Subject: Sliding table panel saw for joinery shops

Hello,

We supply joinery and furniture shops and want a sliding table panel saw under our own name, 300 a year. Our customers size coated board and solid wood, one operator per machine, one shift a day, in dusty indoor shops.

Boards come 2,800 x 2,070 mm and weigh up to 90 kg. One person must cut the full 2,800 mm in one pass, with the squaring fence left on, pushing with no more than 40 N. Crosscuts need repeatable stops up to 1,700 mm, square or mitred to 45 degrees. Rip cuts go to 1,150 mm. The operator keys in the width, and the saw sets it anywhere in its range within 8 seconds.

Depth of cut is at least 110 mm upright and 80 mm at 45 degrees. Height and tilt are set from the operator's place without cranking, and full tilt takes at most 45 seconds.

Shops will keep their blades: 400 mm with bore 30 and pin holes 2/7/42, run at 3,000, 4,000 and 5,000 rpm, and scoring blades of 120 mm with bore 20, run at 8,000 rpm. Keep all speeds within 3 %. Both faces of coated board must come out clean.

The supply is 230 V, three-phase, 60 Hz, 30 A. Extraction hoses have bores of 120 and 100 mm.

The usual bay is 7.5 m long in the direction of feed, all travel included, and 4.2 m across with the machine parked. Working height is 850 to 900 mm. The saw may weigh 850 kg at most.

It has to satisfy ISO 19085-5. In particular, the riving knife stays 3 to 8 mm from the teeth, and the blade stops within 10 seconds.

Please let us have your proposal.

Regards

## Design

**What a full board asks of the machine**

The scoring blade has to stand ahead of the main blade, so a board travels further than its own length. With the fence near the leading end of the carriage, a 2,800 mm board needs a carriage of about 3.2 m and a stroke of 3,400 mm. At the end of the stroke the board's trailing edge is 20 mm past the centre of the main blade, so even a blade that only just breaks through has finished the cut.

The other load cases are a 90 kg board hanging out on the operator's side, a 300 N push on the rip fence, and a carriage that runs into its stops at 0.5 m/s. The buffers give about 15 mm in that last case; whether their screws hold is still to be worked out.

**Moving 3.4 m without a 4.5 m beam**

Rollers fixed under the carriage, spread over 1,050 mm, would need 3,400 + 1,050 = 4,450 mm of track. I put the rollers in a loose cage between carriage and beam instead. The cage moves at half speed, so the track shrinks to 1,700 + 1,050 = 2,750 mm and a 3,000 mm beam is enough. Recirculating rail blocks would also carry the load, but their seals drag and they dislike dust.

Twelve hardened vee rollers run between four hardened 12 mm rods, bonded into extruded 6063 profiles. Felt wipers sweep the rods ahead of them. At the operator's end of travel the middle of the carriage is 484 mm outside the last roller, and it would tip. Twelve small ball bearings therefore run beneath lips on the beam. Eccentric bushes with 0.3 mm of throw set them to touch.

**Holding up the outer half of the board**

A welded tube frame, the outrigger, hooks on the carriage's side bar. A second rail on the floor could carry its outer end, but it would lie where people walk. A swinging arm pivots at the corner of the base and follows the carriage. Its reach has to change by about 945 mm, so a tube slides in it on five acetal rollers.

The board puts about 500 N on the outer end (883 N x 673 / 1,190 mm, from the outer row of rollers). With part of the outrigger's weight I take 650 N. The 40 x 120 x 2.5 tube overhangs 1,050 mm at full reach: 680 Nm / 22,000 mm³ = 31 MPa, and the overhang itself bends 0.9 mm. Depth is what keeps that small.

**Tilting about a line in the table top**

A shaft below the table would be the simple pivot, but the blade would then move sideways at the table as it tilts and need a wide slot. The axis has to lie where the blade meets the table top, and nothing solid can be there. Two iron trunnions with grooves of 170 mm radius guide bronze shoes on the cradle, so the axis is only a centre of curvature.

The tilt jack has a lever of at least 468 mm over the whole range. The saw unit is estimated at 150 kg and 600 Nm, which gives 1.3 kN. On a Tr20 x 4 screw at 30 % efficiency that is 2.7 Nm, and the gearmotor gives 5 Nm. The lead angle is 4 degrees, so the screw holds by itself. At 150 rpm the 392 mm stroke takes 39 s.

**Blade, knife and speeds**

The blade rises on two size-20 rails in the cradle. A swinging arm needs no rails, but the riving knife would turn with it as the height changes. On a straight lift the knife rides with the arbor and keeps its gap of 5 mm.

A 5.5 kW motor draws 19 A. Scorer, servo and control supply add 8.5 A, 27.5 A if everything runs at full load at once. The fence stands still during a cut, which leaves 23.5 A, and I rate the machine at 26.2 A. A 7.5 kW motor would draw about 26 A alone and, with the rest, pass the 30 A limit. Three-step pulleys turn 3,450 rpm into 3,001, 4,012 and 4,993 rpm. The scorer has its own 0.75 kW motor and a flat belt: 3,450 x 95.5 / 41.5 = 7,940 rpm. Its bearings sit in an eccentric sleeve, set sideways and in height with a key through the table.

Two pins drive the blade and its loose flange, so braking can't undo the nut.

**A rip fence that sets itself**

A toothed belt would be fast, but it stretches under a push on the fence. I use a 20 x 10 ball screw and a size-25 rail on a beam along the table's edge. At 1,200 rpm it moves 200 mm/s. With a thread root of 17.5 mm and 1.46 m free, the screw should whirl at about 1,500 rpm, so it can't go much faster.

A 300 N push 460 mm from the screw that holds against it makes 138 Nm. The two blocks are 94 mm apart and take 1.5 kN each.

**Guard and controls**

A hood carried by the knife would have to come off with it and would load a 3 mm plate with a hose. The hood hangs on parallel links from an arm on a post behind the table, balanced by a spring, and swings away. The same post carries the control panel on three hinges, so it comes to the operator.

**Making 300 a year**

- Base, doors and boxes are laser-cut and folded steel. This needs no dedicated tools and keeps the mass down compared with a cast base. Long edges are broken 0.2 to 0.5 mm by hand while the sheets are flat, before folding, welding and coating. The walls that hold the trunnions are 6 mm, the deck 8 mm. The four beam pads are milled to one plane after welding.
- Table, cradle, lift carrier and trunnions are sand-cast grey iron, with draft, root fillets and stock on the machined faces.
- Carriage, beams and fences are extrusions, so T-slots, chambers and the seats of the guide rods come with the section.
- Shafts, flanges and pulleys are turned.
- Motors, gearmotors, rails, ball screw, bearings, belts, blades and switchgear are bought.

**Order of assembly**

The frame is welded, machined and coated first. The saw unit is built on the bench and lowered in with its trunnions. Shims between them and the walls leave 0.1 to 0.3 mm of end play. The table follows on four studs, then extensions, swing arm, beam, cage and carriage. Outrigger, fence and clamp come next, then switch box, rip drive, overarm and panel. The harnesses go in along the way, and the calibration finishes it.

**Check against the brief**

- 2,800 mm in one pass, fence on: met, by 20 mm.
- 90 kg board: missed with the whole board on the operator's side. The arm's sliding tube is strong enough; the rest of the load path is to be tested. But the board's centre is then less than 100 mm inside the line of support, so its free corner needs a hand. The outrigger must reach further toward the operator's end of the carriage, until the board lies safely without one; how far is to be worked out, and its added weight counts in the push test.
- Push of 40 N: to be tested.
- Stops to 1,700 mm: met in reach, 114 to 1,916 mm; how closely they repeat is to be tested. The fence's telescope reaches further but carries no stop.
- Mitre to 45 degrees: met; the slot in the mitre bar ends there.
- Rip width 1,150 mm: met, 1,300 mm, keyed in on the control panel. Full range in 8 s: met, 1,287 / 200 = 6.4 s plus ramps.
- Depth: met, 130 mm upright and 130 x cos 45° = 92 mm tilted.
- Height and tilt from the operator's place: met, by selectors on the control panel.
- Tilt in 45 s: met, 39 s.
- Blade fits: met. Speeds: met at rated load, where the largest error is 0.8 %, but missed when idling. The motors then come near 3,600 rpm, and the middle step turns at up to 3,600 x 100 / 86 = 4,186 rpm, 4.7 % fast. The motor pulleys must be about 2 % smaller, which keeps both cases within 3 %. Changing speed means opening the rear door and moving the belt.
- Clean faces on coated board: to be tested.
- Supply: met in steady running, 27.5 A at most. The current of the star-delta start is to be tested.
- Hoses: met, spigots of 120 and 100 mm outside.
- Bay: met, 6.75 m with all carriage travel and 3.73 m across, parked.
- Height: met, 870 mm.
- Dust, one shift a day: to be tested. The rip rail and its screw run under covers, but the lift rails have none and may need them.
- Mass: estimated at 740 kg, to be weighed.
- Knife gap: met, 5 mm. Stop in 10 s: to be tested. The blade alone needs 0.047 kg m² x 524 / 10 = 2.5 Nm at the arbor, which is 3.6 Nm from the motor's injection brake.
- ISO 19085-5: missed for bevel cuts. At 45 degrees the top of the blade is up to 92 mm to the side, and the 80 mm wide hood can't cover it. A second hood for bevel cuts, wider toward the rip fence only, is still to be designed. The 80 mm hood stays for upright cuts, because the wide one would land on the rip fence in narrow rips. The crosscut fence ends 55 mm from the plane of the blade, so it passes beside the hood, 12 mm clear of its screws, and leaves the second one the same room. At 15 mm its end would pass under the hood and keep it more than 70 mm above the table, too high for a thin board. The price is that the fence backs the work less closely at the cut. The blade's flanges measure 400 / 4 = 100 mm, a quarter of its diameter and a common minimum, which 90 mm would miss; they are to be checked against the standard. The slot in the cradle is 106 mm wide and lets the fixed one through at assembly. At full height the flanges stay 8 mm below the table and, over the whole tilt, at least 5 mm below the carriage. The rest is to be assessed on the first machine.

Two more trade-offs remain. The guide rods run dry and want a daily wipe. Long sheet edges are broken by hand, which takes time on every machine.

**Tipping boards and bare teeth**

The model that follows has neither the longer outrigger nor the hood for bevel cuts. Both hold up its release, because each lack can hurt the operator.

design.py (build123d, millimetres) builds the pieces and their assembly, and ends with product, the parts list, where each made piece names the folder of its shop programs. Its other words: bodies: what moves as one, the first standing still; joins: how the copies of a body hold; joints: a tree, each at 0 in the pose drawn; stops: copies that meet at the end of a range; loops: pins that close a linkage; couples: gears, screws, belts and cables; followers: pushed along until they touch; springs: their two ends; order: each copy with the way it comes from, and how far; show: about six seconds of the product at work; pushed: stays until it is moved on; bends: pressed aside as the other moves; carries: the load of its use; yearly: how many are made in a year; spec: the ratings, loads, sizes and flows of such a product; drives: what moves each axis; tools: tool points with their payload; harnesses: wires and cables with their ends, holds and runs, cut to length. Part 1 of 13:

FILE: design.py
"""Sliding table panel saw with scorer, powered lift and tilt, and a programmable rip fence.

x runs along the carriage (the work is fed toward -x), y = 0 is the plane of the blade, z = 0 the floor.
Each module has its pieces, and under them the places of their copies in AT.
"""

from functools import cache
from itertools import accumulate, pairwise
from math import atan2, copysign, cos, degrees, hypot, radians, sin, tan

from build123d import *


def polar(r, angle):
    return r * cos(radians(angle)), r * sin(radians(angle))


def grid(us, vs):
    return [(u, v) for u in us for v in vs]


def both(half, middle=0):
    return middle - half, middle + half


# Standards
PLUG_T = 3  # head of a tube insert
SOCKET_H, MOUNT_H, CLIP_REACH, STUD_FOOT = 22, 5, 13, 2  # M23 socket, tie mount, P-clip, earth stud
HINGE_SCREWS = (-62, -80)
SENSOR_L, COLLAR_W = 80, 12  # proximity switch M12, clamp collar 20
SEAT_GRIP, PIN_GRIP = 0.02, 0.03  # bearing housings are N7; dowel holes are reamed under size
RING_GRIP = 0.01  # bearing seats on the arbors are k5
RELIEF = {8: 6, 10: 7.7, 12: 9.4, 20: 16.4}  # thread undercuts, DIN 76
SHOULDER_HEADS = {8: (13, 5.5, 4), 10: (16, 7, 5), 25: (36, 16, 12)}  # ISO 7379: diameter, height and key
KEYWAYS = {14: (5, 3, 2.3), 19: (6, 3.5, 2.8), 28: (8, 4, 3.3)}  # DIN 6885: width, depth in the shaft and in the hub
KEY_PLAY, KEY_CHAMFER = 0.06, 0.4  # hub keyways are D10
TICK_DEPTH, TICK_PITCH = 0.3, 5
DRAFT, ROOT_R, CAST_STOCK = 1, 4, 3  # sand castings
PIN_HOLE = 6 - PIN_GRIP
PANEL_HOLE = 22.5  # 22 mm panel devices
RAILS = {20: (20, 17.5, 6, 9.5), 25: (23, 22, 7, 11)}  # width, height, hole, counterbore
BLOCKS = {20: (30, 44, 75, 32, 36, 5), 25: (40, 48, 84, 35, 35, 6)}  # square blocks: top, width, length, holes across and along, thread
RAIL_PITCH, RAIL_END, RAIL_SINK = 60, 25, 9

# Cut edges of sheet too large to tumble are broken 0.2 to 0.5 by hand before coating; they are drawn square

# Frame
TABLE_H = 870
BASE_X, FRONT_Y, SPINE_Y = 970, -390, -195
BASE_Z, DECK_Z = 88, 630
SKIN_T, WALL, FLOOR_T, DECK_T, SIDE_T = 3, 4, 3, 8, 6
FLOOR_Z, WALL_Z = BASE_Z + FLOOR_T, DECK_Z - DECK_T
CAB_X, CAB_Y, CAB_Z, PEAK_Z = 430, 570, 809, 850  # saw cabinet
WALL_GAP, WALL_STEP_Z, WALL_PEAK_Y = 6, 715, (-60, 214)  # the side walls follow beam, carriage and table too closely for a finger
PLINTH_L, PLINTH_W, PLINTH_Z = 500, 150, 5
PLINTH_X, PLINTH_Y = 705, -307
FRONT_FEET = grid(both(915), [-347])
REAR_FEET = grid(both(255), [526])
TAB_T, PAD_T, SLING_T = 20, 4, 12
HAND_HOLE, HATCH_LAP, HATCH_T, HATCH_SCREWS = (400, 410), 20, 1.2, grid(both(205), both(210))  # in the back of the spine
BEAM_SEATS, BEAM_ROWS = (-900, -520, 520, 900), (-356, -312)
FASCIA_X, FASCIA_Z, FASCIA_D = -940, 385, 15
CONSOLE_X, CONSOLE_W, CONSOLE_T = 595, 373, 2
CONSOLE_NOSE, CONSOLE_SLOPE, CONSOLE_DESK = (-470, 594), 25, 85
CONSOLE_BUTTONS, CONSOLE_STOP = (-99, -62, -7, 30), 140
CONSOLE_STUDS = grid(both(150, CONSOLE_X + CONSOLE_W / 2), (150, 340))
TABLE_STUDS, LUG_Z = grid(both(399), (245, 505)), 765

# Fixed tables
TABLE_L, TABLE_W, TABLE_D, TABLE_Y = 896, 548, 55, 5
TABLE_T, TABLE_RIM, TABLE_RIB = 12, 14, 10
TABLE_CHAMFER = 0.5
LIP_W, LIP_T, LIP_SCREWS = 30, 5, (-400, -150, 150, 400)
EXTENSION_W, OUTFEED_L, OUTFEED_W = 952, 830, 320
EXTENSION_END = TABLE_Y + TABLE_W + EXTENSION_W
EXTENSION_D, EXTENSION_T = 50, 2.5
EDGE_BOLT_Z = TABLE_H - 32
SIDE_BOLTS, OUTFEED_BOLTS = (-330, 0, 330), (170, 295)
SIDE_BRACE, OUTFEED_BRACE, BRACE_REACH = (390, 520), (270, 520), 600

# Carriage and beam; heights named _V count from the table top
CARRIAGE_L, CARRIAGE_W, CARRIAGE_X, LIP_Y = 3200, 395, -1586, -8
CARRIAGE_END, SKIRT_Y = CARRIAGE_X + CARRIAGE_L, LIP_Y - CARRIAGE_W
STROKE = (-1550, 1850)
SKIRT_T, SKIRT_V, LEG_Y = 9, -167, -201
FLANK_Y = -391
BAR_D, BAR_Y, BAR_V = 28, -389, -20  # the side bar that outrigger and push handle hang on
T_SLOTS = (-290, -110)  # T-slot 12
BEAM_L, BEAM_X, BEAM_Z, BEAM_Y = 3000, -1560, 640, -398
NECK_Y = (-365, -232)
GUIDE_D, GUIDE_Y, ROLLER_V, ROLLER_REACH = 12, (-362, -222), -80, 27
ROLLER_VEE, AXLE_D = [(ROLLER_REACH - 8.5 + abs(w), w) for w in (-5.5, -1.5, 1.5, 5.5)], 12
CAGE_X, CAGE_L, CAGE_W, ROLLER_PITCH, ROLLERS = -70, 1120, 118, 210, 6
CAGE_FLOOR, CAGE_T, FELT_T, WIPER_SCREWS = -18, 2, 5, grid(both(40), [0])
UNDER_V, UNDER_X = -134, (-1530, -1326, -465, 451, 1354, 1558)
UNDER_THROW = 0.3  # of the bushes that set the under-rollers against the beam's lips
DOG_X, DOG_V, DOG_NOSE, DOG_T, DOG_SCREWS = (-530, 520), (-148, -129), 16, 8, both(25)  # on skirt and leg; they meet the buffers
LEG_SPOT_D, LEG_SPOT_Y = 10, LEG_Y + 11  # spot faces that start the drills in the leg's slope
BUFFER_L, BUFFER_SCREWS = 80, (10, 30)
END_T = 4
CARRIAGE_PORTS = [(BAR_Y, BAR_V), (T_SLOTS[0], -40), (-78, -13)]
BEAM_PORTS = [(-384, -216), (-352, -126), (-245, -126)]
NOTCH_PITCH, NOTCHES, STRIP_Y, STRIP_Z = 55, 18, -385, 679
LOCK_Y, LOCK_Z, PAWL_X = -386.5, 711, 22.5
HANDLE_Y, HANDLE_W, HANDLE_SCREWS, HANDLE_PARTING = -268, 200, (-330, -250), -23.8
PUSH_X = 1534

# Swing arm; lengths named _U count outward from its pivot
PIVOT_X, PIVOT_Y = -1015, -395
PIVOT_LUG_Z, PIVOT_LUG_T = (95, 594), 15
HUB_D, HUB_Z, HUB_L = 70, 114, 476
HUB_SEAT = 47 - SEAT_GRIP  # housing seats 6005
ARM_X, ARM_W, ARM_T = -1112, 64, 3
ARM_TOP, ARM_BOTTOM, ARM_HEEL = 584, 320, 120
ARM_U, KNEE_U, HEEL_U, TAIL_U = 1098, 380, 90, -30
SLIDE_W, SLIDE_H, SLIDE_Z, SLIDE_Y = 40, 120, 442, -1584
SLIDE_L, SLIDE_T, ARM_ROLLER_D = 1600, 2.5, 50
ARM_ROLLERS = [(u, SLIDE_Z + s * (SLIDE_H + ARM_ROLLER_D) / 2) for u, s in ((1035, 1), (650, 1), (1050, -1), (740, -1), (385, -1))]
ARM_COVER_SCREWS = grid(both(20), (334, 522))
BRUSH_SCREWS, BRUSH_H = grid([0], both(50)), ARM_TOP - 4 - ARM_ROLLERS[1][1] - ARM_ROLLER_D / 2
HOOK_W, HOOK_H, HOOK_R, HOOK_D = 90, 30, 14, 8
PROP_Y = -1552
ARM_SWING, ARM_RUN, TAIL_STOP = (-53, 60), (-4.5, 960), SLIDE_L - 20

# Outrigger
RIGGER_W, RIGGER_IN, RIGGER_OUT, RIGGER_Z = 730, -440, -1572, 790
SIDE_TUBE_W, TUBE_H, TUBE_T = 50, 40, 2
RIGGER_SIDES = both((RIGGER_W - SIDE_TUBE_W) / 2, ARM_X)
RIGGER_CLEAR = RIGGER_W - 2 * SIDE_TUBE_W
REST_L = 110
SHORT_BAR_Y = -865
MITRE_BAR_Y, MITRE_BAR_X, MITRE_BAR_L = -1222, -1480, 1290
MITRE_SCREW_Y, MITRE_KNOB_U = MITRE_BAR_Y - 17, 95
LOADING_D, LOADING_L, LOADING_Y = 45, 550, -1596
LOADING_WALL, LOADING_SEAT_D, LOADING_SEAT_L = 2, 42, 15
SUPPORT_TOP, SUPPORT_TIP, SUPPORT_H = 176, 44, 232
RIGGER_KNOB = (-1015, 807)

# Crosscut fence, flip stops and clamp
FENCE_X, FENCE_W, FENCE_H = -1328, 76, 70
FENCE_Y, FENCE_L = -60, 1858  # its nose passes beside the hood
FENCE_PIVOT_Y, MITRE = RIGGER_IN - TUBE_H / 2, 45
TELESCOPE_L, TELESCOPE_OUT = 1500, 1280
FENCE_SCALE, TELESCOPE_SCALE = (-35, FENCE_H, 57, 1700), (-20, 15, TELESCOPE_L - 1300, 1290)  # edge, face, start and length
STOP_Y, SLIDER_L, FLAP_T, FLAP_PIVOT = (-1020, -390), 56, 15, (23, 109)
FLAP_PIN_R = 22
CLAMP_X, CLAMP_Z, CLAMP_REACH, CLAMP_POST_D, CLAMP_POST_H = -1178, 1018, 148, 32, 292
CAM_Z, CAM_R, CAM_THROW, CAM_LEVER = 64, 16, 5, -42
CLAMP_RUN, CLAMP_SHIFT, CAM_ARM_W = (-75, 100), (-82, 2700), 54
CLAMP_FOOT_D, CLAMP_FOOT_T = 60, 10
CLAMP_SPRING = {"wire": 1.8, "outer": 16, "active_coils": 8, "free_length": 48, "fitted_length": CAM_Z - CAM_R - CAM_THROW - 18}

# Saw unit, about the tilt axis where the blade meets the table top
TILT, LIFT = 45, (-68, 65)
ARBOR_X, ARBOR_V = -20, -135
BLADE_D, BLADE_T, BLADE_BORE = 400, 2.5, 30  # saw bore 30
DRIVE_PINS, BLADE_PIN_HOLE = grid(both(21), [0]), 7  # pin holes 2/7/42
FLANGE_D, FLANGE_T, FLANGE_HUB_R, FLANGE_RIM_R, FLANGE_RELIEF = 100, 10, 26, 33, 0.5
FLANGE_BORE, FLANGE_SEAT = 32, 32.04  # the fixed flange and its press seat
SCORER_X, SCORER_V, SCORER_D, SCORER_BORE, SLEEVE_D, SLEEVE_THROW = 264, -58, 120, 20, 58, 8
SCORER_SHIFT, SLEEVE_TURN, HEIGHT_TURNS = 1.5, (-19, 10), (-4, 10.3)  # the blade goes from 0.5 under the table to 3.3 above it
CRADLE_X, WEB_Y, WEB_V, COVER_Y, CHEEK_TOP = 395, (30, 42), (-462, -62), -26, 185
TRUNNION_R, TRUNNION_MID, SHOE_SPAN = 170, 14.5, 46
TRUNNION_T, SHIM_T, GROOVE_DEPTH, SHOE_W, SHOE_T = 26.5, 1.5, 17.1, 20, 18
TRUNNION_BOLT_R, TRUNNION_HOLES = 192, (-40, 0, 40)
TRUNNION_BOLTS = [polar(TRUNNION_BOLT_R, TRUNNION_MID + a - 90) for a in TRUNNION_HOLES]
COVER_SCREWS = [(-385, -340), (-300, -432), (-110, -432), (60, -432), (255, -277), (345, -100)]
DOOR_EDGE, DOOR_MAGNETS, DOOR_SENSOR = (196, -298), grid([-385], (-85, -120)), (-350, -150)
CATCH_AT, CATCH_L, CATCH_W, CATCH_T = (215, -110), 34, 18, 2
PORT, PORT_D = (135, -305), 120
PORT_R, PORT_A, PORT_SLOT = hypot(*PORT), degrees(atan2(PORT[1], PORT[0])), PORT_D + 10
CURTAIN_LAP, CURTAIN_T, CURTAIN_SLIT, CURTAIN_FINGER, RETAINER_T = 20, 1.5, 2, 6, 5
CURTAIN_SCREWS = [polar(r, PORT_A - k * TILT / 3) for r in both((PORT_SLOT + CURTAIN_LAP) / 2, PORT_R) for k in range(4)]
DUCT_X, DUCT_W, DUCT_H, DUCT_V = -334, 72, 163, (-425, -236)
DUCT_SCREWS = [(-50, -380), (-50, -410), (50, -260), (50, -410)]
LIFT_RAIL_U, LIFT_RAIL_Y, LIFT_RAIL_V, LIFT_RAIL_HOLES, LIFT_BLOCK_V = 110, 48, -112, 6, (-60, -192)
CARRIER_Y = (78, 92)
LIFT_SCREW, LIFT_NUT_V, LEAD = (-180, 118), -225, 4  # Tr20x4
LIFT_NUT_HOLES = (11, 27)  # set screw, grease
SCREW_KEY, ARBOR_KEY, SCORER_KEY = (14, -29, 40), (28, 170, 40), (14, 145, 16)  # shaft, middle, length
KNIFE_BOLT, KNIFE_R, KNIFE_ANGLES, KNIFE_T, KNIFE_BEVEL = (-240, 2), BLADE_D / 2 + 5, (105, 195), 3, (5, 1)
QUILL_Y, PULLEY_Y, STEP_W = (16, 140), 146, 18
CIRCLIP_GROOVE = (58, 2.15)  # DIN 472 for a bore of 55
CIRCLIP_Y = (QUILL_Y[0] + 13, QUILL_Y[1] - 13 - CIRCLIP_GROOVE[1])
ARBOR_STEPS, MOTOR_STEPS = (100, 86, 76), (87, 100, 110)  # SPA pitch diameters: 3000, 4000 and 5000 rpm from 3450
MOTOR_AT, MOTOR_Y, MOTOR_H = (-150, -200), 203, 112  # IEC 112M feet
MOTOR_FEET = grid((-95, 95), (70, 210))
MOTOR_PIVOT, PIVOT_BOSS_D, PIVOT_BOSS_Y, QUADRANT_R, QUADRANT_A, QUADRANT_Y = (-5.5, -300), 54, 130, 190, 67, 207
SLEEVE_Y, SCORER_PULLEYS, SCORER_BELT_Y = (12, 132), (40, 94), 140
SCORING_MOTOR, SCORING_MOTOR_Y = (255, -301), 171  # IEC 80 B14
SLEEVE_X, BOSS_V, BOSS_Y, SETTER_LUG_V = SCORER_X + SLEEVE_THROW, -16, 120, -39
SCORER_SETTERS = [(SLEEVE_X, 60), (SLEEVE_X, 95), (SLEEVE_X + 34, 126)]  # sideways, lock, height
KEY_HOLES, HEIGHT_SCREW_L = (12, 12, 6), 30  # the table lets the key through, and stops the height screw
JACK_X, JACK_PIVOT, JACK_PIN = 360, (420, 300), (80, -505)
FORK_W, FORK_TOP, FORK_SLOTS = 44, JACK_PIN[0] + 22, ((WEB_Y[1] + 5, -370), (WEB_Y[0] - 1, WEB_V[0]))  # floor and end of each
CRADLE_FACES = [  # the way each machined face looks, and the corners of what comes off it
    ("-X", (-450, -50, -560), (-CRADLE_X, 200, 0)), ("+X", (CRADLE_X, -50, -560), (450, 200, 0)), ("-Y", (-450, -50, -560), (450, COVER_Y, 0)),
    ("+Z", (200, -50, BOSS_V), (370, 200, 0)), ("-Z", (-450, -50, -560), (JACK_X - 48, 200, WEB_V[0])), ("+Y", (190, BOSS_Y, -140), (370, 200, SETTER_LUG_V)),
    ("+Y", (190, BOSS_Y, -80), (SLEEVE_X + 25, 200, 20)), *[("+Y", (x - 25, LIFT_RAIL_Y, -442), (x + 25, 60, -60)) for x in both(LIFT_RAIL_U, ARBOR_X)]]
CARRIER_FACES = [(looks, (x - 45, y0, z - 45), (x + 45, y1, z + 45)) for looks, (x, z), y0, y1 in (
    ("-Y", (0, 0), 0, QUILL_Y[0]), ("+Y", (0, 0), QUILL_Y[1], 150), ("+Y", MOTOR_PIVOT, PIVOT_BOSS_Y, 150), ("-Y", KNIFE_BOLT, -5, KNIFE_T / 2))]
CARRIER_FACES += [("-Y", (x - 40, 70, -250), (x + 40, CARRIER_Y[0], 0)) for x in both(LIFT_RAIL_U)]
CARRIER_FACES += [("+X", (143, 70, -250), (150, 100, 40)), ("-Z", (-212, CARRIER_Y[1] + 4.5, -235), (-148, 150, LIFT_NUT_V))]
CARRIER_TOOLING = [(-185, -150), (-170, 10), (56, 18), (-5, -240)]  # holes that hold it on the mill
MAIN_GLAND, SCORING_GLAND, GEARMOTOR_LEAD = (0, 138, -150), (0, 102, -125), (-160, -2, -30)  # where each motor takes its cable
JACK_SWING, JACK_STROKE, BLADE_DOOR_SWING = (-2, 4), 392, 57
TILT_SCREW_L, LIFT_SCREW_L = 802, 230

# Rip fence
RIP_Y, RIP = 360, (-345, 942)
RIP_FENCE_RUN, COUPLING_SCREWS = (-240, 550), (12, 54)
RIP_X, RIP_L, RIP_H, RIP_W, RIP_Z = -272, 1230, 90, 40, 872
WING_W, WING_H, RIP_SLOT_V = 90, 15, 55  # laid flat, the fence hangs on the slot in its wing
RIP_LIP, RIP_SLOT_DEPTH, DRAW_D, DRAW_TIP = 4, 11.5, 20, 7
HEAD_X, HEAD_Z, HEAD_LEVER = (265, 715), 975, (335, 30)
HEAD_D, HEAD_STOCK, HEAD_SOLE, HEAD_STEP = 60, 4, RIP_Z + WING_H + 1 - TABLE_H, WING_W - RIP_W + 3
HEAD_SCREWS, T_BAR_SCREWS, T_BAR_SEAT = grid((620, 680), (115, 190)), (680,), HEAD_D - 5
RIP_BEAM_X, RIP_BEAM_Y, RIP_BEAM_Z, RIP_BED_Z = (448, 722), (10, 1664), 735, 749
RAIL_COVER_Z, SCREW_COVER_Z, COVER_SCREW_Y = 863, 812, (60, 580, 1100, 1620)
COVER_SLOT = (8, 5.5)  # under the screws' heads
RIP_TABLE_BOLTS, RIP_EXTENSION_BOLTS = (160, 330, 460), (750, 1100, 1450)
RIP_RAIL_X, RIP_RAIL_Y, RIP_RAIL_HOLES = 520, 60, 25
RIP_SCREW_X, RIP_SCREW_Z, RIP_LEAD = 660, RIP_BED_Z + 28, 10  # ball screw 20 x 10, at 1200 rpm short of whipping, on BK 15 and BF 15
RIP_BF_Y, RIP_BK_Y = 14, 1553
RIP_CARRIER_L, RIP_BLOCKS = 180, (43, 137)
RIP_SENSORS = grid([586], (RIP_Y + RIP_W + RIP[0] + 2, RIP_Y + RIP_W + RIP_CARRIER_L + RIP[1] - 2))  # the carrier covers one at each end of its travel
RIP_PORTS = [(456, 743), (540, 742), (713, 743), (713, 803)]
SERVO_PILOT = 70  # servo 80
BALL_NUT_R, BALL_NUT_T, OIL_HOLE_A = 29, 10, 22.5  # flange of the nut 20 x 10, DIN 69051

# Overarm and guard
POST_X, POST_Y, POST_W, POST_TOP = -388, 1550, 80, 1500
POST_CAP_T, POST_CAP_L = 26, 66
OUTRIG_Z, OUTRIG_H, FOOT_T = 660, 120, 12  # the tube from the cabinet to the post
FOOT_BOLTS = grid(both(19, POST_X), both(85, OUTRIG_Z))
POST_PAD_BOLTS = both(20)  # the post is also bolted to the side extension
KNUCKLE_D, KNUCKLE_FLAT = 80, 34
STOP_PIN_D, STOP_PIN_R, STOP_PIN_SEAT, STOP_GROOVES = 12, 29, 21, (17, 23)  # grooves of pendant and guard
KNUCKLE_BORE, KNUCKLE_SINK, KNUCKLE_SEAT = 25, (45, 20), 40
GUARD_ARM_Z, GUARD_ARM_H, GUARD_HINGE_Y, GUARD_SWING = 1210, 80, 1330, 70
GUARD_Y, GUARD_T = 55, 5
HOOD_Z, HOOD_W, HOOD_H, HOOD_BACK = 980, 80, 245, -378
HOOD_T, LINK_COVER_T, SKID_T, WINDOW_LAP = 3.2, 3.1, 3, 9  # the shells are formed from sheets of 4 and 5
TRIM_GAP, GLUE_LINE = 0.3, 0.15  # formed shells bear on their spacers, not on their trimmed rims
HOOD_SPACERS, HANGER_SCREWS = [(-350, 48), (320, 100), (242, 157)], [(-175, 222), (-95, 222)]
HOOD_PORT_D, HOOD_PORT_V, PORT_T, PORT_NOTCH, PORT_SCREWS = 100, 185, 3, 28, [(-352, 160), (-352, 210)]
LINK_X, LINK_Z, LINK_L, LINK_SWING = -345, (1280, 1325), 210, (-31, 7)
GUARD_POSTS, SPRING_PIN, SPRING_U = [(-345, 1385), (-225, 1400), (-45, 1300)], (-340, 1425), 105
GUARD_SPRING, SPRING_Y = {"wire": 1.8, "outer": 18, "active_coils": 31, "free_length": 83}, 33.5  # it balances the hood within 1.3 N m
COVER_D, COVER_Z = 125, 1192
COVER_SKIRT = (HOOD_Z + HOOD_H + 32, 18)
COVER_TOE = 190
COVER_FORM = [(-309, COVER_Z - 30, 18), (COVER_TOE, COVER_Z - 30, 18), (COVER_TOE, COVER_Z + 24, 18), (106, COVER_Z + 30, 12), (-64, 1362, 500), (-332, 1486, 95),
              (-414, 1350, 110)], COVER_D, 10
ARCH_X, ARCH_SIDE, ARCH_CROWN = (-287, 311), (105, 165), (255, 400)  # the hood's window: its ends, and height and radius of its corners
HOOD_FORM = [(-360, -30, 15), (370, -30, 15), (432, 48, 42), (142, HOOD_H, 36), (HOOD_BACK, HOOD_H, 14), (HOOD_BACK, 130, 14), (-340, 104, 8), (-405, 55, 42)], HOOD_W / 2, 8

# Pendant
PENDANT_ARM_L, PENDANT_ARM_H, PENDANT_ANGLES, PENDANT_SWING = 955, 66, (-77, -26), 60
WRIST_BIAS = 50  # the middle of the wrist's swing
PENDANT_W, PENDANT_H, PENDANT_D, PANEL_H, PANEL_Z = 380, 345, 120, 300, 1520
PENDANT_REACH, PANEL_MARGIN, PANEL_SEAM = 168, 3, 3
PENDANT_DEVICES = {"lamp": [(95, 96), (-94, -112)], "black": [(143, 96)], "selector": [(95, 50), (-146, -112), (-42, -112)], "yellow": [(143, 50)],
                   "start": [(11, -70), (11, -112)], "stop": [(79, -70), (79, -112)], "emergency": [(148, -91)]}
DISPLAYS, DIGIT_PITCH = ((-96, 110, 5), (-113, -37, 3)), 20.3  # rip width and tilt: the middle and the number of digits
PANEL_KEYS = (*grid((-11, 9, 29), range(66, 121, 18)), *grid(both(12, -96), [83]), (-113, -63))
DIGIT_W, DIGIT_H, DIGIT_D, KEY_CAP, KEY_H, PANEL_PLAY = 20, 27.7, 8, 12, 10, 0.3  # LED digit 0.8 inch, tactile switch 12 x 12
DIGIT_PINS, KEY_PINS = grid([2.54 * k for k in range(-2, 3)], both(11)), grid(both(6.25), both(2.5))
DIGIT_DRILL, KEY_DRILL, BOARD_T, STANDOFF_D, STANDOFF_L = 0.8, 1.3, 1.6, 5.4, 6
BOARD_EDGE = [(-165, -74), (-72, -74), (-72, 10), (53, 10), (53, 142), (-165, 142)]
STANDOFFS = [*grid((-30, 46), (17, 50, 135)), *grid([-158], (-66, 135)), (-96, 62), (-92, -66)]
CASE_WINDOWS = [(-150, -42, 74, 127), (-20, 38, 57, 129), (-147, -79, -54, -20), (-122, -104, -72, -50)]
PENDANT_POSTS = grid(both(178), both(160, (PANEL_H - PENDANT_H) / 2))
GRAB_SCREW, GRAB_V, GRAB_L = (165, -168), -220, 264
POST_SOCKETS, PENDANT_SOCKETS = (1370, 1325), ((0, -110), (0, -150))
CONDUIT_BORE, CONDUIT_D, FOREARM_TIES = 22, 30, (150, 250, 450)
COPY_W, COPY_H, COPY_V, COPY_SCREWS = 212, 315, -14, (-100, 100)

# Rear door and switch box
DOOR_X, DOOR_Z, DOOR_W, DOOR_H, DOOR_D, DOOR_LAP = 20, 450, 620, 540, 18, 20
BOX_Y, BOX_Z, BOX_W, BOX_H, BOX_D, BOX_T = 210, 380, 640, 560, 190, 1.5
GEAR_W, GEAR_H, GEAR_V, GEAR_FACE = 550, 440, 35, 13.5  # the mounting plate
BOX_SCREWS = grid(both(GEAR_W / 2 - 20), both(GEAR_H / 2 - 20, GEAR_V))
SUPPLY_GLAND, ISOLATOR_AT = (287, 140), (150, 140)
REAR_DOOR_SWING, BOX_DOOR_SWING, HINGE_OFF, HINGE_IN = 93, 94.5, 10, 150
DOOR_SWITCH, SWITCH_SCREWS = (200, 222), both(15, -52)
SERVO_GLANDS, SERVO_CABLE_D, SERVO_CLIPS = ((205, 45), (205, 85), (205, 125)), 8, grid((640, 675), range(850, 1526, 135))
BRIDGE_X, BRIDGE_Y, BRIDGE_H = (270, 130, 35, -60, -150, -240), 260, 14
SPINE_HOLE = ((FRONT_Y + SPINE_Y) / 2, FLOOR_Z + 40)
DIN_ROWS, DIN_L, DIN_U = (195, 15, -145), 420, -22
TRUNK_ROWS, TRUNK_W, TRUNK_H, TRUNK_L, RISER_U = (103, -73), 40, 60, 400, -255  # wire ducts
TERMINALS, TERMINAL_PITCH, TIERS = 60, 6.2, {"power": 24, "control": 44}
SWITCHGEAR_SIZES = {"Main breaker": (53.6, 85, 75), "Scorer breaker": (53.6, 85, 75), "Branch breaker": (35.6, 85, 75), "Power supply": (60, 100, 120),
                    "Fuse module": (22.5, 80, 100), "Brake unit": (45, 75, 120), "Contactor": (45, 78, 90), "Overload relay": (45, 70, 80),
                    "Star delta timer": (22.5, 80, 100), "Safety relay": (22.5, 80, 110), "Reversing relay": (22.5, 80, 100),
                    "Terminal row": (TERMINALS * TERMINAL_PITCH, 50, 47)}
ENTRY_V, ENTRY_T, ENTRY_SCREWS = -250, 10, grid(both(120), both(21))
RAIL_GEAR = [{"Main breaker": [138], "Scorer breaker": [84], "Branch breaker": [39, 3], "Power supply": [-62], "Fuse module": [-120], "Brake unit": [-180]},
             {"Overload relay": [-190, -144], "Contactor": [-96, -50, -4, 42], "Star delta timer": [80], "Safety relay": [104], "Reversing relay": [128, 152]},
             {"Terminal row": [DIN_U]}]  # what each rail carries, and where

# The cables that leave the switch box for the cabinet, in the order of their terminals: kind, diameter, amps and nets
FIELD_CABLES = {
    "console": ("12x0.5 flex control cable", 9, 1, "LOOP1 LOOP2 READY MAIN_OFF MAIN_HOLD MAIN_ON DELTA SCORER_OFF SCORER_HOLD SCORER_ON"),
    "control": ("18x0.5 flex control cable", 10.5, 1, "+24V 0V PE LOOP2 LOOP3 SAFE MAIN_OFF MAIN_HOLD MAIN_ON SCORER_OFF SCORER_HOLD SCORER_ON RAISE LOWER TILT_OVER TILT_BACK"),
    "signals": ("12x0.25 screened cable", 7.9, 0.1, "STEP+ STEP- DIR+ DIR- ENABLE ALARM HOME COMMON TILT_A TILT_B"),
    "lift": ("2x1 flex cable", 6.2, 7, "LIFT+ LIFT-"),
    "main": ("7x2.5 flex cable", 13, 11, "U1 V1 W1 U2 V2 W2 PE"),
    "scorer": ("4x1.5 flex cable", 8.5, 3, "SCORER_U SCORER_V SCORER_W PE"),
    "tilt": ("2x1 flex cable", 6.2, 7, "TILT+ TILT-"),
    "encoder": ("4x0.25 screened cable", 5.2, 0.1, "+24V 0V TILT_A TILT_B"),
    "cover": ("2x0.34 flex cable", 4.2, 0.1, "LOOP4 LOOP5"),
    "door": ("2x0.75 flex cable", 5.6, 0.1, "LOOP3 LOOP4"),
}


# --- Directions, places and features

UP, DOWN, LEFT, RIGHT, FRONT, BACK = (0, 0, 1), (0, 0, -1), (-1, 0, 0), (1, 0, 0), (0, -1, 0), (0, 1, 0)
CUT = Mode.SUBTRACT
STANDING = (Align.CENTER, Align.CENTER, Align.MIN)
AT = {}


def on(way, x=0, y=0, z=0):
    """A place whose z axis points that way; if that is level, its y axis points up."""
    return Plane((x, y, z), x_dir=RIGHT if way[2] else (-way[1], way[0], 0), z_dir=way).location


def outline(points, mode=Mode.ADD):
    """Sketch: a polygon through (u, v) or (u, v, corner radius)."""
    with BuildSketch() as sketch:
        Polygon(*[p[:2] for p in points], align=None)
        for u, v, r in (p for p in points if len(p) == 3):
            fillet(sketch.vertices().sort_by_distance((u, v, 0))[0], r)
    add(sketch.sketch, mode=mode)


def frame(u0, u1, v0, v1, r=0, mode=Mode.ADD):
    """Sketch: a rectangle between its sides."""
    with Locations(((u0 + u1) / 2, (v0 + v1) / 2)):
        if r:
            RectangleRounded(u1 - u0, v1 - v0, r, mode=mode)
        else:
            Rectangle(u1 - u0, v1 - v0, mode=mode)


def discs(points, d, mode=Mode.ADD):
    with Locations(*points):
        Circle(d / 2, mode=mode)


def holes(points, d):
    discs(points, d, CUT)


def arc_slot(centre, r, start, span, width, mode=CUT):
    """Sketch: a round-ended slot along an arc."""
    with BuildLine() as line:
        CenterArc(centre, r, start, span)
    SlotArc(line.edge(), width, mode=mode)


def folded(path, t, r=None):
    """Sketch: the section of a bent sheet. The path is one face, the metal lies to its left, r is the inside radius."""
    r = r or t
    ways = [(Vector(b) - Vector(a)).normalized() for a, b in pairwise(path)]
    face, back = [], []
    for p, a, b in zip(path, [ways[0], *ways], [*ways, ways[-1]]):
        turn = a.cross(b).Z
        q = Vector(p) + Vector(-a.Y - b.Y, a.X + b.X) * (t / (1 + a.dot(b)))
        radii = () if abs(turn) < 1e-6 else (r + t, r) if turn > 0 else (r, r + t)
        face.append((*p, *radii[:1]))
        back.append((q.X, q.Y, *radii[1:]))
    outline(face + back[::-1])


def block(x0, x1, y0, y1, z0, z1, mode=Mode.ADD):
    with Locations(((x0 + x1) / 2, (y0 + y1) / 2, (z0 + z1) / 2)):
        Box(abs(x1 - x0), abs(y1 - y0), abs(z1 - z0), mode=mode)


def boss(points, way, d, length, mode=Mode.ADD):
    with Locations(*[on(way, *p) for p in points]):
        Cylinder(d / 2, length, align=STANDING, mode=mode)


def drill(points, way, d, depth):
    boss(points, way, d, depth, CUT)


def blind(points, way, d, depth):
    """Feature: holes that end in the drill's point."""
    drill(points, way, d, depth)
    with Locations(*[on(way, *p) * Pos(0, 0, depth) for p in points]):
        Cone(d / 2, 0, 0.3 * d, align=STANDING, mode=CUT)


def revolved(profile, mode=Mode.ADD):
    """Feature: the profile (r, z) turned about z."""
    with BuildSketch(Plane.XZ) as section:
        outline(profile)
    revolve(section.sketch, Axis.Z, mode=mode)


def stepped(start, steps, bore=0, lead=0.5):
    """Feature: a shaft along z from start, in steps of (diameter, end), with a lead-in at both ends."""
    rim, z = [], start
    for d, end in steps:
        rim += [(d / 2, z), (d / 2, end)]
        z = end
    first, last = rim[0][0], rim[-1][0]
    revolved([(bore / 2, start), (first - lead, start), (first, start + lead), *rim[1:-1], (last, z - lead), (last - lead, z), (bore / 2, z)])


def box_tube(w, h, wall, length, r=None):
    """Feature: rectangular tube along z."""
    r = r or 2 * wall
    with BuildSketch() as section:
        RectangleRounded(w, h, r)
        RectangleRounded(w - 2 * wall, h - 2 * wall, r - wall, mode=CUT)
    extrude(section.sketch, length)


def drafted(sketch, height, angle=DRAFT, mode=Mode.ADD):
    """Feature: a sketch drawn out with draft; backward, if the height is negative."""
    for face in sketch.faces():
        prism = extrude(Plane(face).to_local_coords(face), abs(height), taper=angle, mode=Mode.PRIVATE)
        add(Plane(face) * (prism if height > 0 else prism.mirror(Plane.XY)), mode=mode)


def rooted(sketch, height):
    """Feature: ribs and bosses that stand on a cast wall, with draft and a fillet at the root."""
    drafted(sketch, height)
    wall = Plane(sketch.faces()[0])
    fillet([edge for edge in edges() if wall.contains(edge @ 0.5, 0.01) and sketch.distance_to(edge @ 0.5) < 0.01], ROOT_R)


def faced(cuts):
    """Feature: the machined faces of a casting."""
    for _, low, high in cuts:
        block(*[v for ends in zip(low, high) for v in ends], CUT)


def pan(length, width, depth, t):
    """Feature: a sheet on z = 0 with its four edges folded up; they meet above the corner reliefs."""
    for plane, across, along in ((Plane.XZ, length, width), (Plane.YZ, width, length)):
        with BuildSketch(plane) as section:
            folded([(-across / 2, depth), (-across / 2, 0), (across / 2, 0), (across / 2, depth)], t)
        extrude(section.sketch, along / 2 - 2.5 * t, both=True)
        with BuildSketch(plane) as flanges:
            for u in both((across - t) / 2):
                frame(*both(t / 2, u), 2.5 * t, depth)
        extrude(flanges.sketch, along / 2 - t - 0.2, both=True)


def scale_ticks(edge, face, start, length):
    """Rows of ticks along z: where the first begins, their length, pitch and number."""
    return [((edge, face, start), size, step * TICK_PITCH, length // (step * TICK_PITCH) + 1) for size, step in ((6, 1), (10, 2), (18, 20))]


def engrave(rows):
    """Feature: vee ticks along x in a face that looks toward +y."""
    sizes = {(x, y, z + k * pitch): size for (x, y, z), size, pitch, count in rows for k in range(count)}
    for size in set(sizes.values()):
        with Locations(*[Pos(x + size / 2, y - TICK_DEPTH / 2, z) * Rot(180, 0, 0) for (x, y, z), s in sizes.items() if s == size]):
            Wedge(size, TICK_DEPTH, 2 * TICK_DEPTH, TICK_DEPTH, TICK_DEPTH, size - TICK_DEPTH, TICK_DEPTH, mode=CUT)


def ring(bore, d, length):
    with BuildPart() as p:
        with BuildSketch():
            Circle(d / 2)
            Circle(bore / 2, mode=CUT)
        extrude(amount=length)
    return p.part


def plate(length, width, t, points=(), d=0, r=0, *more):
    """A flat rectangle with holes; more holds further pairs of points and diameter."""
    with BuildPart() as p:
        with BuildSketch():
            frame(*both(length / 2), *both(width / 2), r)
            for pattern in [(points, d)] * bool(points) + list(more):
                holes(*pattern)
        extrude(amount=t)
    return p.part


# --- Standard parts

PITCH = {3: 0.5, 4: 0.7, 5: 0.8, 6: 1, 8: 1.25, 10: 1.5, 12: 1.75, 16: 2, 20: 2.5}
FLATS = {5: 8, 6: 10, 8: 13, 10: 16, 12: 18, 16: 24, 20: 30}
NUT_H = {5: 4.7, 6: 5.2, 8: 6.8, 10: 8.4, 12: 10.8, 16: 14.8, 20: 18}
BOLT_H = {8: 5.3, 10: 6.4, 12: 7.5, 16: 10}
CAP_D = {4: 7, 5: 8.5, 6: 10, 8: 13, 10: 16, 12: 18}
BUTTON_D = {3: 5.7, 4: 7.6, 5: 9.5, 6: 10.5, 8: 14}
KEY = {4: 3, 5: 4, 6: 5, 8: 6, 10: 8, 12: 10, 16: 14}
BEARINGS = {6000: (10, 15.1, 26, 8), 6001: (12, 17.1, 28, 8), 6003: (17, 22.8, 35, 10), 6005: (25, 32, 47, 12), 6006: (30, 38, 55, 13)}  # all sealed, 2RS


def hexagon(flats, z0, z1, mode=Mode.ADD):
    with BuildSketch(Plane.XY.offset(z0)) as section:
        RegularPolygon(flats / 2, 6, major_radius=False)
    extrude(section.sketch, z1 - z0, mode=mode)


@cache
def make_cap_screw(d, length):
    with BuildPart() as p:
        stepped(-length, [(d, 0), (CAP_D[d], d)])
        hexagon(KEY[d], 0.45 * d, d, CUT)
    return p.part


@cache
def make_button_screw(d, length):
    r, h = BUTTON_D[d] / 2, 0.55 * d
    with BuildPart() as p:
        revolved([(0, -length), (d / 2, -length), (d / 2, 0), (r, 0), (r, 0.2 * h), (0.75 * r, 0.7 * h), (0.4 * r, h), (0, h)])
        hexagon(0.6 * d, 0.4 * h, h, CUT)
    return p.part


@cache
def make_sunk_screw(d, length):
    with BuildPart() as p:
        revolved([(0, -length), (d / 2, -length), (d / 2, -0.62 * d), (1.12 * d, 0), (0, 0)])
        hexagon(0.6 * d, -0.44 * d, 0, CUT)
    return p.part


@cache
def make_tapping_screw(d, length):
    with BuildPart() as p:
        revolved([(0, -length), (0.4, -length), (d / 2, 0.8 * d - length), (d / 2, 0), (0.95 * d, 0), (0.95 * d, 0.48 * d), (0.62 * d, 0.83 * d), (0, 0.83 * d)])
    return p.part


@cache
def make_bolt(d, length):
    with BuildPart() as p:
        boss([(0, 0)], DOWN, d, length)
        hexagon(FLATS[d], 0, BOLT_H[d])
    return p.part


@cache
def make_shoulder_screw(shoulder, length, d, thread):
    head, height, key = SHOULDER_HEADS[shoulder]
    with BuildPart() as p:
        stepped(-length - thread, [(d, -length), (shoulder - 0.06, 0), (head, height)])  # the shoulder is f9
        hexagon(key, height / 2, height, CUT)
    return p.part


@cache
def make_stud(d, length):
    with BuildPart() as p:
        stepped(-length, [(d, 0)])
    return p.part


@cache
def make_pin(d, length):
    with BuildPart() as p:
        stepped(0, [(d, length)], lead=0.3)
    return p.part


@cache
def make_nut(d, locking=False):
    with BuildPart() as p:
        hexagon(FLATS[d], 0, NUT_H[d])
        if locking:
            boss([(0, 0, NUT_H[d])], UP, 0.87 * FLATS[d], 0.3 * d)
        drill([(0, 0)], UP, d, 2 * d)
    return p.part


@cache
def make_washer(bore, d, t):
    return ring(bore, d, t)


@cache
def make_bearing(number, part="whole"):
    bore, middle, d, width = BEARINGS[number]
    return ring(*{"whole": (bore, d), "inner": (bore, middle), "outer": (middle + 0.1, d)}[part], width)


@cache
def make_knob(across, d, stud=0, neck=12):
    """A lobed knob that seats on z = 0, with a stud or a tapped bush."""
    with BuildPart() as p:
        revolved([(0, 0), (0.9 * d, 0), (0.9 * d, neck), (across / 2, neck, 3), (across / 2, neck + 0.3 * across + 2, 4), (0, neck + 0.3 * across + 2)])
        drill([polar(0.58 * across, 60 * k) for k in range(6)], UP, 0.28 * across, neck + across)
        if stud:
            boss([(0, 0)], DOWN, d, stud)
        else:
            drill([(0, 0)], UP, d, neck + 8)
    return p.part


@cache
def make_clamp_lever(d, stud, reach):
    """An adjustable clamping lever; the handle points along x."""
    with BuildPart() as p:
        stepped(-stud, [(d, 0), (2 * d, 22)], lead=1)
        with BuildSketch(Plane.XZ):
            outline([(0, 10), (reach, 22, 4), (reach, 34, 4), (0, 21)])
        extrude(amount=0.7 * d, both=True)
    return p.part


@cache
def make_tube_plug(w, h, wall):
    """A ribbed plastic insert for the end of a rectangular tube."""
    with BuildPart() as p:
        with BuildSketch():
            RectangleRounded(w, h, 2 * wall)
        extrude(amount=PLUG_T)
        with BuildSketch():
            RectangleRounded(w - 2 * wall, h - 2 * wall, wall)
            RectangleRounded(w - 2 * wall - 4, h - 2 * wall - 4, 1, mode=CUT)
        extrude(amount=-12)
    return p.part


@cache
def make_hinge_half(d, length, pin):
    """Half of a weld-on bullet hinge, with its welding rib along x."""
    with BuildPart() as p:
        boss([(0, 0)], DOWN if pin else UP, d, length)
        block(0, d / 2 + 2, -1.5, 1.5, 0, -length if pin else length)
        if pin:
            boss([(0, 0)], UP, d / 2, length / 2)
        else:
            drill([(0, 0)], UP, d / 2 + 0.1, length / 2 + 2)
    return p.part


@cache
def make_hinge_foot():
    """The screw-on pin half of a lift-off hinge."""
    with BuildPart() as p:
        boss([(0, 0)], DOWN, 16, 50)
        boss([(0, 0)], UP, 8, 25)
        block(6, 10, -8, 8, -90, 0)
        drill([(6, 0, z) for z in HINGE_SCREWS], RIGHT, 5.5, 4)
    return p.part


@cache
def make_cable_socket():
    with BuildPart() as p:
        stepped(-10, [(20, 0), (23, SOCKET_H)])
        hexagon(26, 0, 5)
    return p.part


@cache
def make_cable_clip(d):
    """A P-clip along y, its screw at the origin."""
    with BuildPart() as p:
        with BuildSketch(Plane.XZ):
            discs([(CLIP_REACH, d / 2 + 1)], d + 2)
            frame(-6, CLIP_REACH, 0, 2)
            holes([(CLIP_REACH, d / 2 + 1)], d)
        extrude(amount=6, both=True)
        Hole(2.75)
    return p.part


@cache
def make_tie_mount():
    with BuildPart() as p:
        block(-14, 14, -14, 14, 0, 1.5)
        block(-5, 5, -6, 6, 1.5, MOUNT_H)
        block(-5, 5, -3, 3, 1.5, 3.5, CUT)
    return p.part


@cache
def make_grease_nipple():
    with BuildPart() as p:
        revolved([(0, -5.5), (3, -5.5), (3, 3), (2.2, 5), (3.2, 7.5, 1.5), (2, 10), (0, 10)])
        hexagon(7, 0, 3)
    return p.part


@cache
def make_proximity_switch():
    """The origin is the middle of its sensing face."""
    with BuildPart() as p:
        stepped(0, [(10.5, 4), (12, SENSOR_L - 5), (8, SENSOR_L)])
    return p.part


@cache
def make_sensor_nut():
    with BuildPart() as p:
        hexagon(17, 0, 4)
        Hole(6)
    return p.part


@cache
def make_rail(size, count):
    """Profile rail along x, its foot on z = 0 and its first hole at the origin."""
    width, height, hole, seat = RAILS[size]
    with BuildPart() as p:
        with BuildSketch(Plane.YZ.offset(-RAIL_END)):
            frame(*both(width / 2), 0, height)
            holes([(s * 0.52 * width, 0.55 * height) for s in (-1, 1)], 0.36 * width)
        extrude(amount=2 * RAIL_END + (count - 1) * RAIL_PITCH)
        with Locations(*[(k * RAIL_PITCH, 0, height) for k in range(count)]):
            CounterBoreHole(hole / 2, seat / 2, RAIL_SINK)
    return p.part


@cache
def make_rail_block(size):
    width, height, *_ = RAILS[size]
    top, across, length, pitch_across, pitch_along, d = BLOCKS[size]
    with BuildPart() as p:
        with BuildSketch(Plane.YZ):
            frame(*both(across / 2), 5, top)
            frame(*both(width / 2 + 0.05), 0, height + 0.05, mode=CUT)
            discs([(s * 0.52 * width, 0.55 * height) for s in (-1, 1)], 0.36 * width - 0.1)
        extrude(amount=length / 2, both=True)
        drill([(u, v, top) for u, v in grid(both(pitch_along / 2), both(pitch_across / 2))], DOWN, d, 8)
    return p.part


@cache
def make_button(kind):
    """The head of a 22 mm panel device; the panel's face is z = 0."""
    with BuildPart() as p:
        stepped(-14, [(22, 0), (29, 7), (23, 9)], lead=1)
        if kind == "window":
            block(-12, 12, -8, 8, 7, 11)
        if kind == "selector":
            block(-3, 3, -11, 11, 9, 22)
        if kind == "mushroom":
            revolved([(0, 9), (11, 9), (11, 14), (20, 14, 1), (20, 26, 7), (0, 26)])
    return p.part


@cache
def make_contact_block():
    with BuildPart() as p:
        boss([(0, 0)], UP, 29, 14)
        block(-14.5, 14.5, -15, 15, 14, 40)
        drill([(0, 0)], UP, 22, 13)
    return p.part


# --- Frame


@cache
def make_floor_plate():
    x, y = BASE_X - SKIN_T, FRONT_Y + SKIN_T
    with BuildPart() as p:
        with BuildSketch():
            outline([(-x, y, 5), (x, y, 5), (x, SPINE_Y), (CAB_X, SPINE_Y), (CAB_X, CAB_Y), (-CAB_X, CAB_Y), (-CAB_X, SPINE_Y), (-x, SPINE_Y)])
            holes(FRONT_FEET + REAR_FEET, 18)
        extrude(amount=FLOOR_T)
    return p.part


@cache
def make_front_wall():
    depth = SPINE_Y - FRONT_Y
    with BuildPart() as p:
        with BuildSketch():
            folded([(-BASE_X, depth), (-BASE_X, 0), (BASE_X, 0), (BASE_X, depth)], SKIN_T, 5)
        extrude(amount=WALL_Z - BASE_Z)
        drill([(x, 0, z - BASE_Z) for x, z in CONSOLE_STUDS], BACK, 7, SKIN_T)
        with BuildSketch(Plane.XZ):  # window to the console's contacts
            frame(*both(150, CONSOLE_X + CONSOLE_W / 2), 420, 500, 10)
        extrude(amount=-SKIN_T, mode=CUT)
    return p.part


@cache
def make_spine_back():  # with a hand hole to the beam and levelling screws
    with BuildPart() as p:
        with BuildSketch():
            Rectangle(BASE_X - SKIN_T - CAB_X, WALL_Z - FLOOR_Z)
            RectangleRounded(*HAND_HOLE, 50, mode=CUT)
            holes(HATCH_SCREWS, 5)
        extrude(amount=SKIN_T)
    return p.part


@cache
def make_hatch():
    return plate(*(size + 2 * HATCH_LAP for size in HAND_HOLE), HATCH_T, HATCH_SCREWS, 6, 12)


@cache
def make_deck_plate():
    with BuildPart() as p:
        with BuildSketch():
            outline([(-BASE_X, 0, 8), (BASE_X, 0, 8), (BASE_X, SPINE_Y - FRONT_Y), (-BASE_X, SPINE_Y - FRONT_Y)])
            frame(-CAB_X, CAB_X, 85, 300, 4, CUT)  # clears the tilted saw unit
            holes([(x, y - FRONT_Y) for x, y in grid(BEAM_SEATS, BEAM_ROWS)], 14)
        extrude(amount=DECK_T)
    return p.part


@cache
def make_beam_pad():
    return plate(60, 84, BEAM_Z - DECK_Z, [(0, y - sum(BEAM_ROWS) / 2) for y in BEAM_ROWS], 14, 4)


def cable_passage(u=0, v=0, mode=CUT):
    """Sketch: the slot from the switch box into the cabinet."""
    frame(*both(TERMINALS * TERMINAL_PITCH / 2, u + DIN_U), *both(11, v + ENTRY_V), 10, mode)


def side_wall():
    """Sketch (y, z): a cabinet wall; its top rises at 45 degrees along the beam and again along the carriage."""
    neck, (front, back) = NECK_Y[1] + WALL_GAP, WALL_PEAK_Y
    outline([(FRONT_Y + SKIN_T, FLOOR_Z), (CAB_Y - WALL, FLOOR_Z), (CAB_Y - WALL, CAB_Z), (back, CAB_Z, 5), (back, PEAK_Z, 5), (front, PEAK_Z, 5),
             (front + WALL_STEP_Z - PEAK_Z, WALL_STEP_Z, 5), (neck, WALL_STEP_Z, 5), (neck, WALL_Z + 72, 5), (neck - 72, WALL_Z), (FRONT_Y + SKIN_T, WALL_Z)])
    with Locations((0, TABLE_H)):
        holes(TRUNNION_BOLTS, 11)
        holes([polar(TRUNNION_R, TRUNNION_MID - 90)], 16)  # for the grease gun
    frame(RIP_TABLE_BOLTS[0] - 8, OUTFEED_BOLTS[0] + 8, EDGE_BOLT_Z - 10, TABLE_H, 5, CUT)  # clears the tips of the bolts in the table's rim


@cache
def make_left_wall():
    with BuildPart() as p:
        with BuildSketch():
            side_wall()
            arc_slot((0, TABLE_H), PORT_R, PORT_A, -TILT, PORT_SLOT)
            holes([(y, TABLE_H + v) for y, v in CURTAIN_SCREWS], 6)
            holes([OUTFEED_BRACE], 9)
        extrude(amount=SIDE_T)
    return p.part


@cache
def make_right_wall():
    with BuildPart() as p:
        with BuildSketch():
            side_wall()
            holes([(BOX_Y + u, BOX_Z + v) for u, v in BOX_SCREWS], 8)
            holes([JACK_PIVOT, (JACK_PIN[0], TABLE_H + JACK_PIN[1])], 26)  # to reach the pins of the tilt jack
            cable_passage(BOX_Y, BOX_Z)
            holes([(BOX_Y + DIN_U + u, BOX_Z + ENTRY_V + v) for u, v in ENTRY_SCREWS], 5)
            holes([SPINE_HOLE], 16)
        extrude(amount=SIDE_T)
    return p.part


@cache
def make_rear_wall():
    with BuildPart() as p:
        with BuildSketch():
            frame(-CAB_X, CAB_X, FLOOR_Z, CAB_Z)
            frame(*both(DOOR_W / 2 - DOOR_LAP, DOOR_X), *both(DOOR_H / 2 - DOOR_LAP, DOOR_Z), 15, CUT)
            holes(FOOT_BOLTS, 14)
            holes([(POST_X, OUTRIG_Z)], 40)
            holes(hinge_holes(DOOR_X - DOOR_W / 2, DOOR_Z, DOOR_H) + [(DOOR_SWITCH[0], DOOR_SWITCH[1] + v) for v in SWITCH_SCREWS], 5)
            holes([SIDE_BRACE], 9)
        extrude(amount=WALL)
    return p.part


@cache
def make_plinth_half():
    x, y = PLINTH_L / 2, PLINTH_W / 2
    with BuildPart() as p:
        with BuildSketch():
            folded([(SKIN_T - x, -y), (x, -y), (x, y)], SKIN_T)
        extrude(amount=BASE_Z - PLINTH_Z)
    return p.part


@cache
def make_levelling_tab():
    return plate(60, 80, TAB_T, [(0, 0)], 16)


@cache
def make_floor_pad():
    with BuildPart() as p:
        boss([(0, 0)], UP, 80, PAD_T)
        drill([(0, 0, PAD_T)], DOWN, 16.5, 1)
    return p.part


@cache
def make_table_lug():
    return plate(50, 50, 15, [(0, 0)], 18)


@cache
def make_sling_lug():
    with BuildPart() as p:
        with BuildSketch():
            outline([(0, 0), (62, 0, 26), (62, -56, 26), (0, -90)])
            holes([(34, -28)], 26)
        extrude(amount=SLING_T / 2, both=True)
    return p.part


@cache
def make_fascia():
    height = DECK_Z - 2 - FASCIA_Z
    with BuildPart() as p:
        with BuildSketch():
            folded([(0, height), (-FASCIA_D, height), (-FASCIA_D, 0), (0, 0)], 1.5)
        extrude(amount=CONSOLE_X - 1 - FASCIA_X)
    return p.part


DESK = Pos(CONSOLE_X + CONSOLE_W / 2, *CONSOLE_NOSE) * Rot(CONSOLE_SLOPE, 0, 0) * Pos(0, 40, 0)
CONSOLE = on(RIGHT, CONSOLE_X, FRONT_Y, BASE_Z)

def console_path():
    """The outer face of the console, from its lower edge to the back of its desk."""
    nose, step = Vector(CONSOLE_NOSE) - Vector(FRONT_Y, BASE_Z), FASCIA_Z - BASE_Z
    back = nose + Vector(polar(CONSOLE_DESK, CONSOLE_SLOPE))
    return [(-CONSOLE_T, 0), (-CONSOLE_T, step), (-FASCIA_D - 5, step), (nose.X, nose.Y), (back.X, back.Y)]


@cache
def make_console():
    with BuildPart() as p:
        with BuildSketch():
            folded(console_path()[::-1], CONSOLE_T)
        extrude(amount=CONSOLE_W)
        with Locations(*[CONSOLE.inverse() * DESK * Pos(u, 0) for u in (*CONSOLE_BUTTONS, CONSOLE_STOP)]):
            Cylinder(PANEL_HOLE / 2, 3 * CONSOLE_T, mode=CUT)
    return p.part


@cache
def make_console_cheek():
    _, step, chin, nose, back = console_path()
    with BuildPart() as p:
        with BuildSketch():
            outline([(CONSOLE_T, step[1]), (*chin, 5), (*nose, 5), (CONSOLE_T, back[1] + (CONSOLE_T - back[0]) * tan(radians(CONSOLE_SLOPE)))])
            offset(amount=-CONSOLE_T, kind=Kind.INTERSECTION)
        extrude(amount=3)
    return p.part


@cache
def make_desk_plate():
    return plate(CONSOLE_W - 4, 70, 1, [(u, 0) for u in (*CONSOLE_BUTTONS, CONSOLE_STOP)], PANEL_HOLE, 3)


@cache
def make_stop_plate():
    return plate(54, 48, 1, [(0, 0)], PANEL_HOLE, 4)


AT["Floor plate"] = [Pos(0, 0, BASE_Z)]
AT["Front wall"] = [Pos(0, FRONT_Y, BASE_Z)]
AT["Spine back"] = [on(FRONT, x, SPINE_Y, (FLOOR_Z + WALL_Z) / 2) for x in both((BASE_X - SKIN_T + CAB_X) / 2)]
AT["Hatch"] = [at * Pos(0, 0, -HATCH_T) for at in AT["Spine back"]]
AT["Hatch screw"] = [at * on(DOWN, u, v) for at in AT["Hatch"] for u, v in HATCH_SCREWS]
AT["Deck plate"] = [Pos(0, FRONT_Y, WALL_Z)]
AT["Beam pad"] = [Pos(x, sum(BEAM_ROWS) / 2, DECK_Z) for x in BEAM_SEATS]
AT["Left wall"] = [on(RIGHT, -CAB_X)]
AT["Right wall"] = [on(RIGHT, CAB_X - SIDE_T)]
AT["Rear wall"] = [on(FRONT, 0, CAB_Y)]
PLINTHS = [Pos(x, PLINTH_Y, PLINTH_Z) for x in both(PLINTH_X)] + [Pos(x, CAB_Y - PLINTH_L / 2, PLINTH_Z) * Rot(0, 0, 90) for x, _ in REAR_FEET]
AT["Plinth half"] = [at * Rot(0, 0, a) for at in PLINTHS for a in (0, 180)]
AT["Levelling tab"] = [Pos(x, y, FLOOR_Z) for x, y in FRONT_FEET + REAR_FEET]
AT["Levelling bolt"] = [Pos(x, y, PAD_T - 1 + 130) for x, y in FRONT_FEET + REAR_FEET]
AT["Levelling nut"] = [at * Pos(0, 0, TAB_T) for at in AT["Levelling tab"]]
AT["Floor pad"] = [Pos(x, y) for x, y in FRONT_FEET + REAR_FEET]
AT["Table lug"] = [Pos(x, y, LUG_Z) for x, y in TABLE_STUDS]
AT["Sling lug"] = [on(RIGHT, x, y, z) for span, y, z in ((BASE_X - 35, SPINE_Y, DECK_Z), (CAB_X - 130, CAB_Y, CAB_Z + 5)) for x in both(span)]
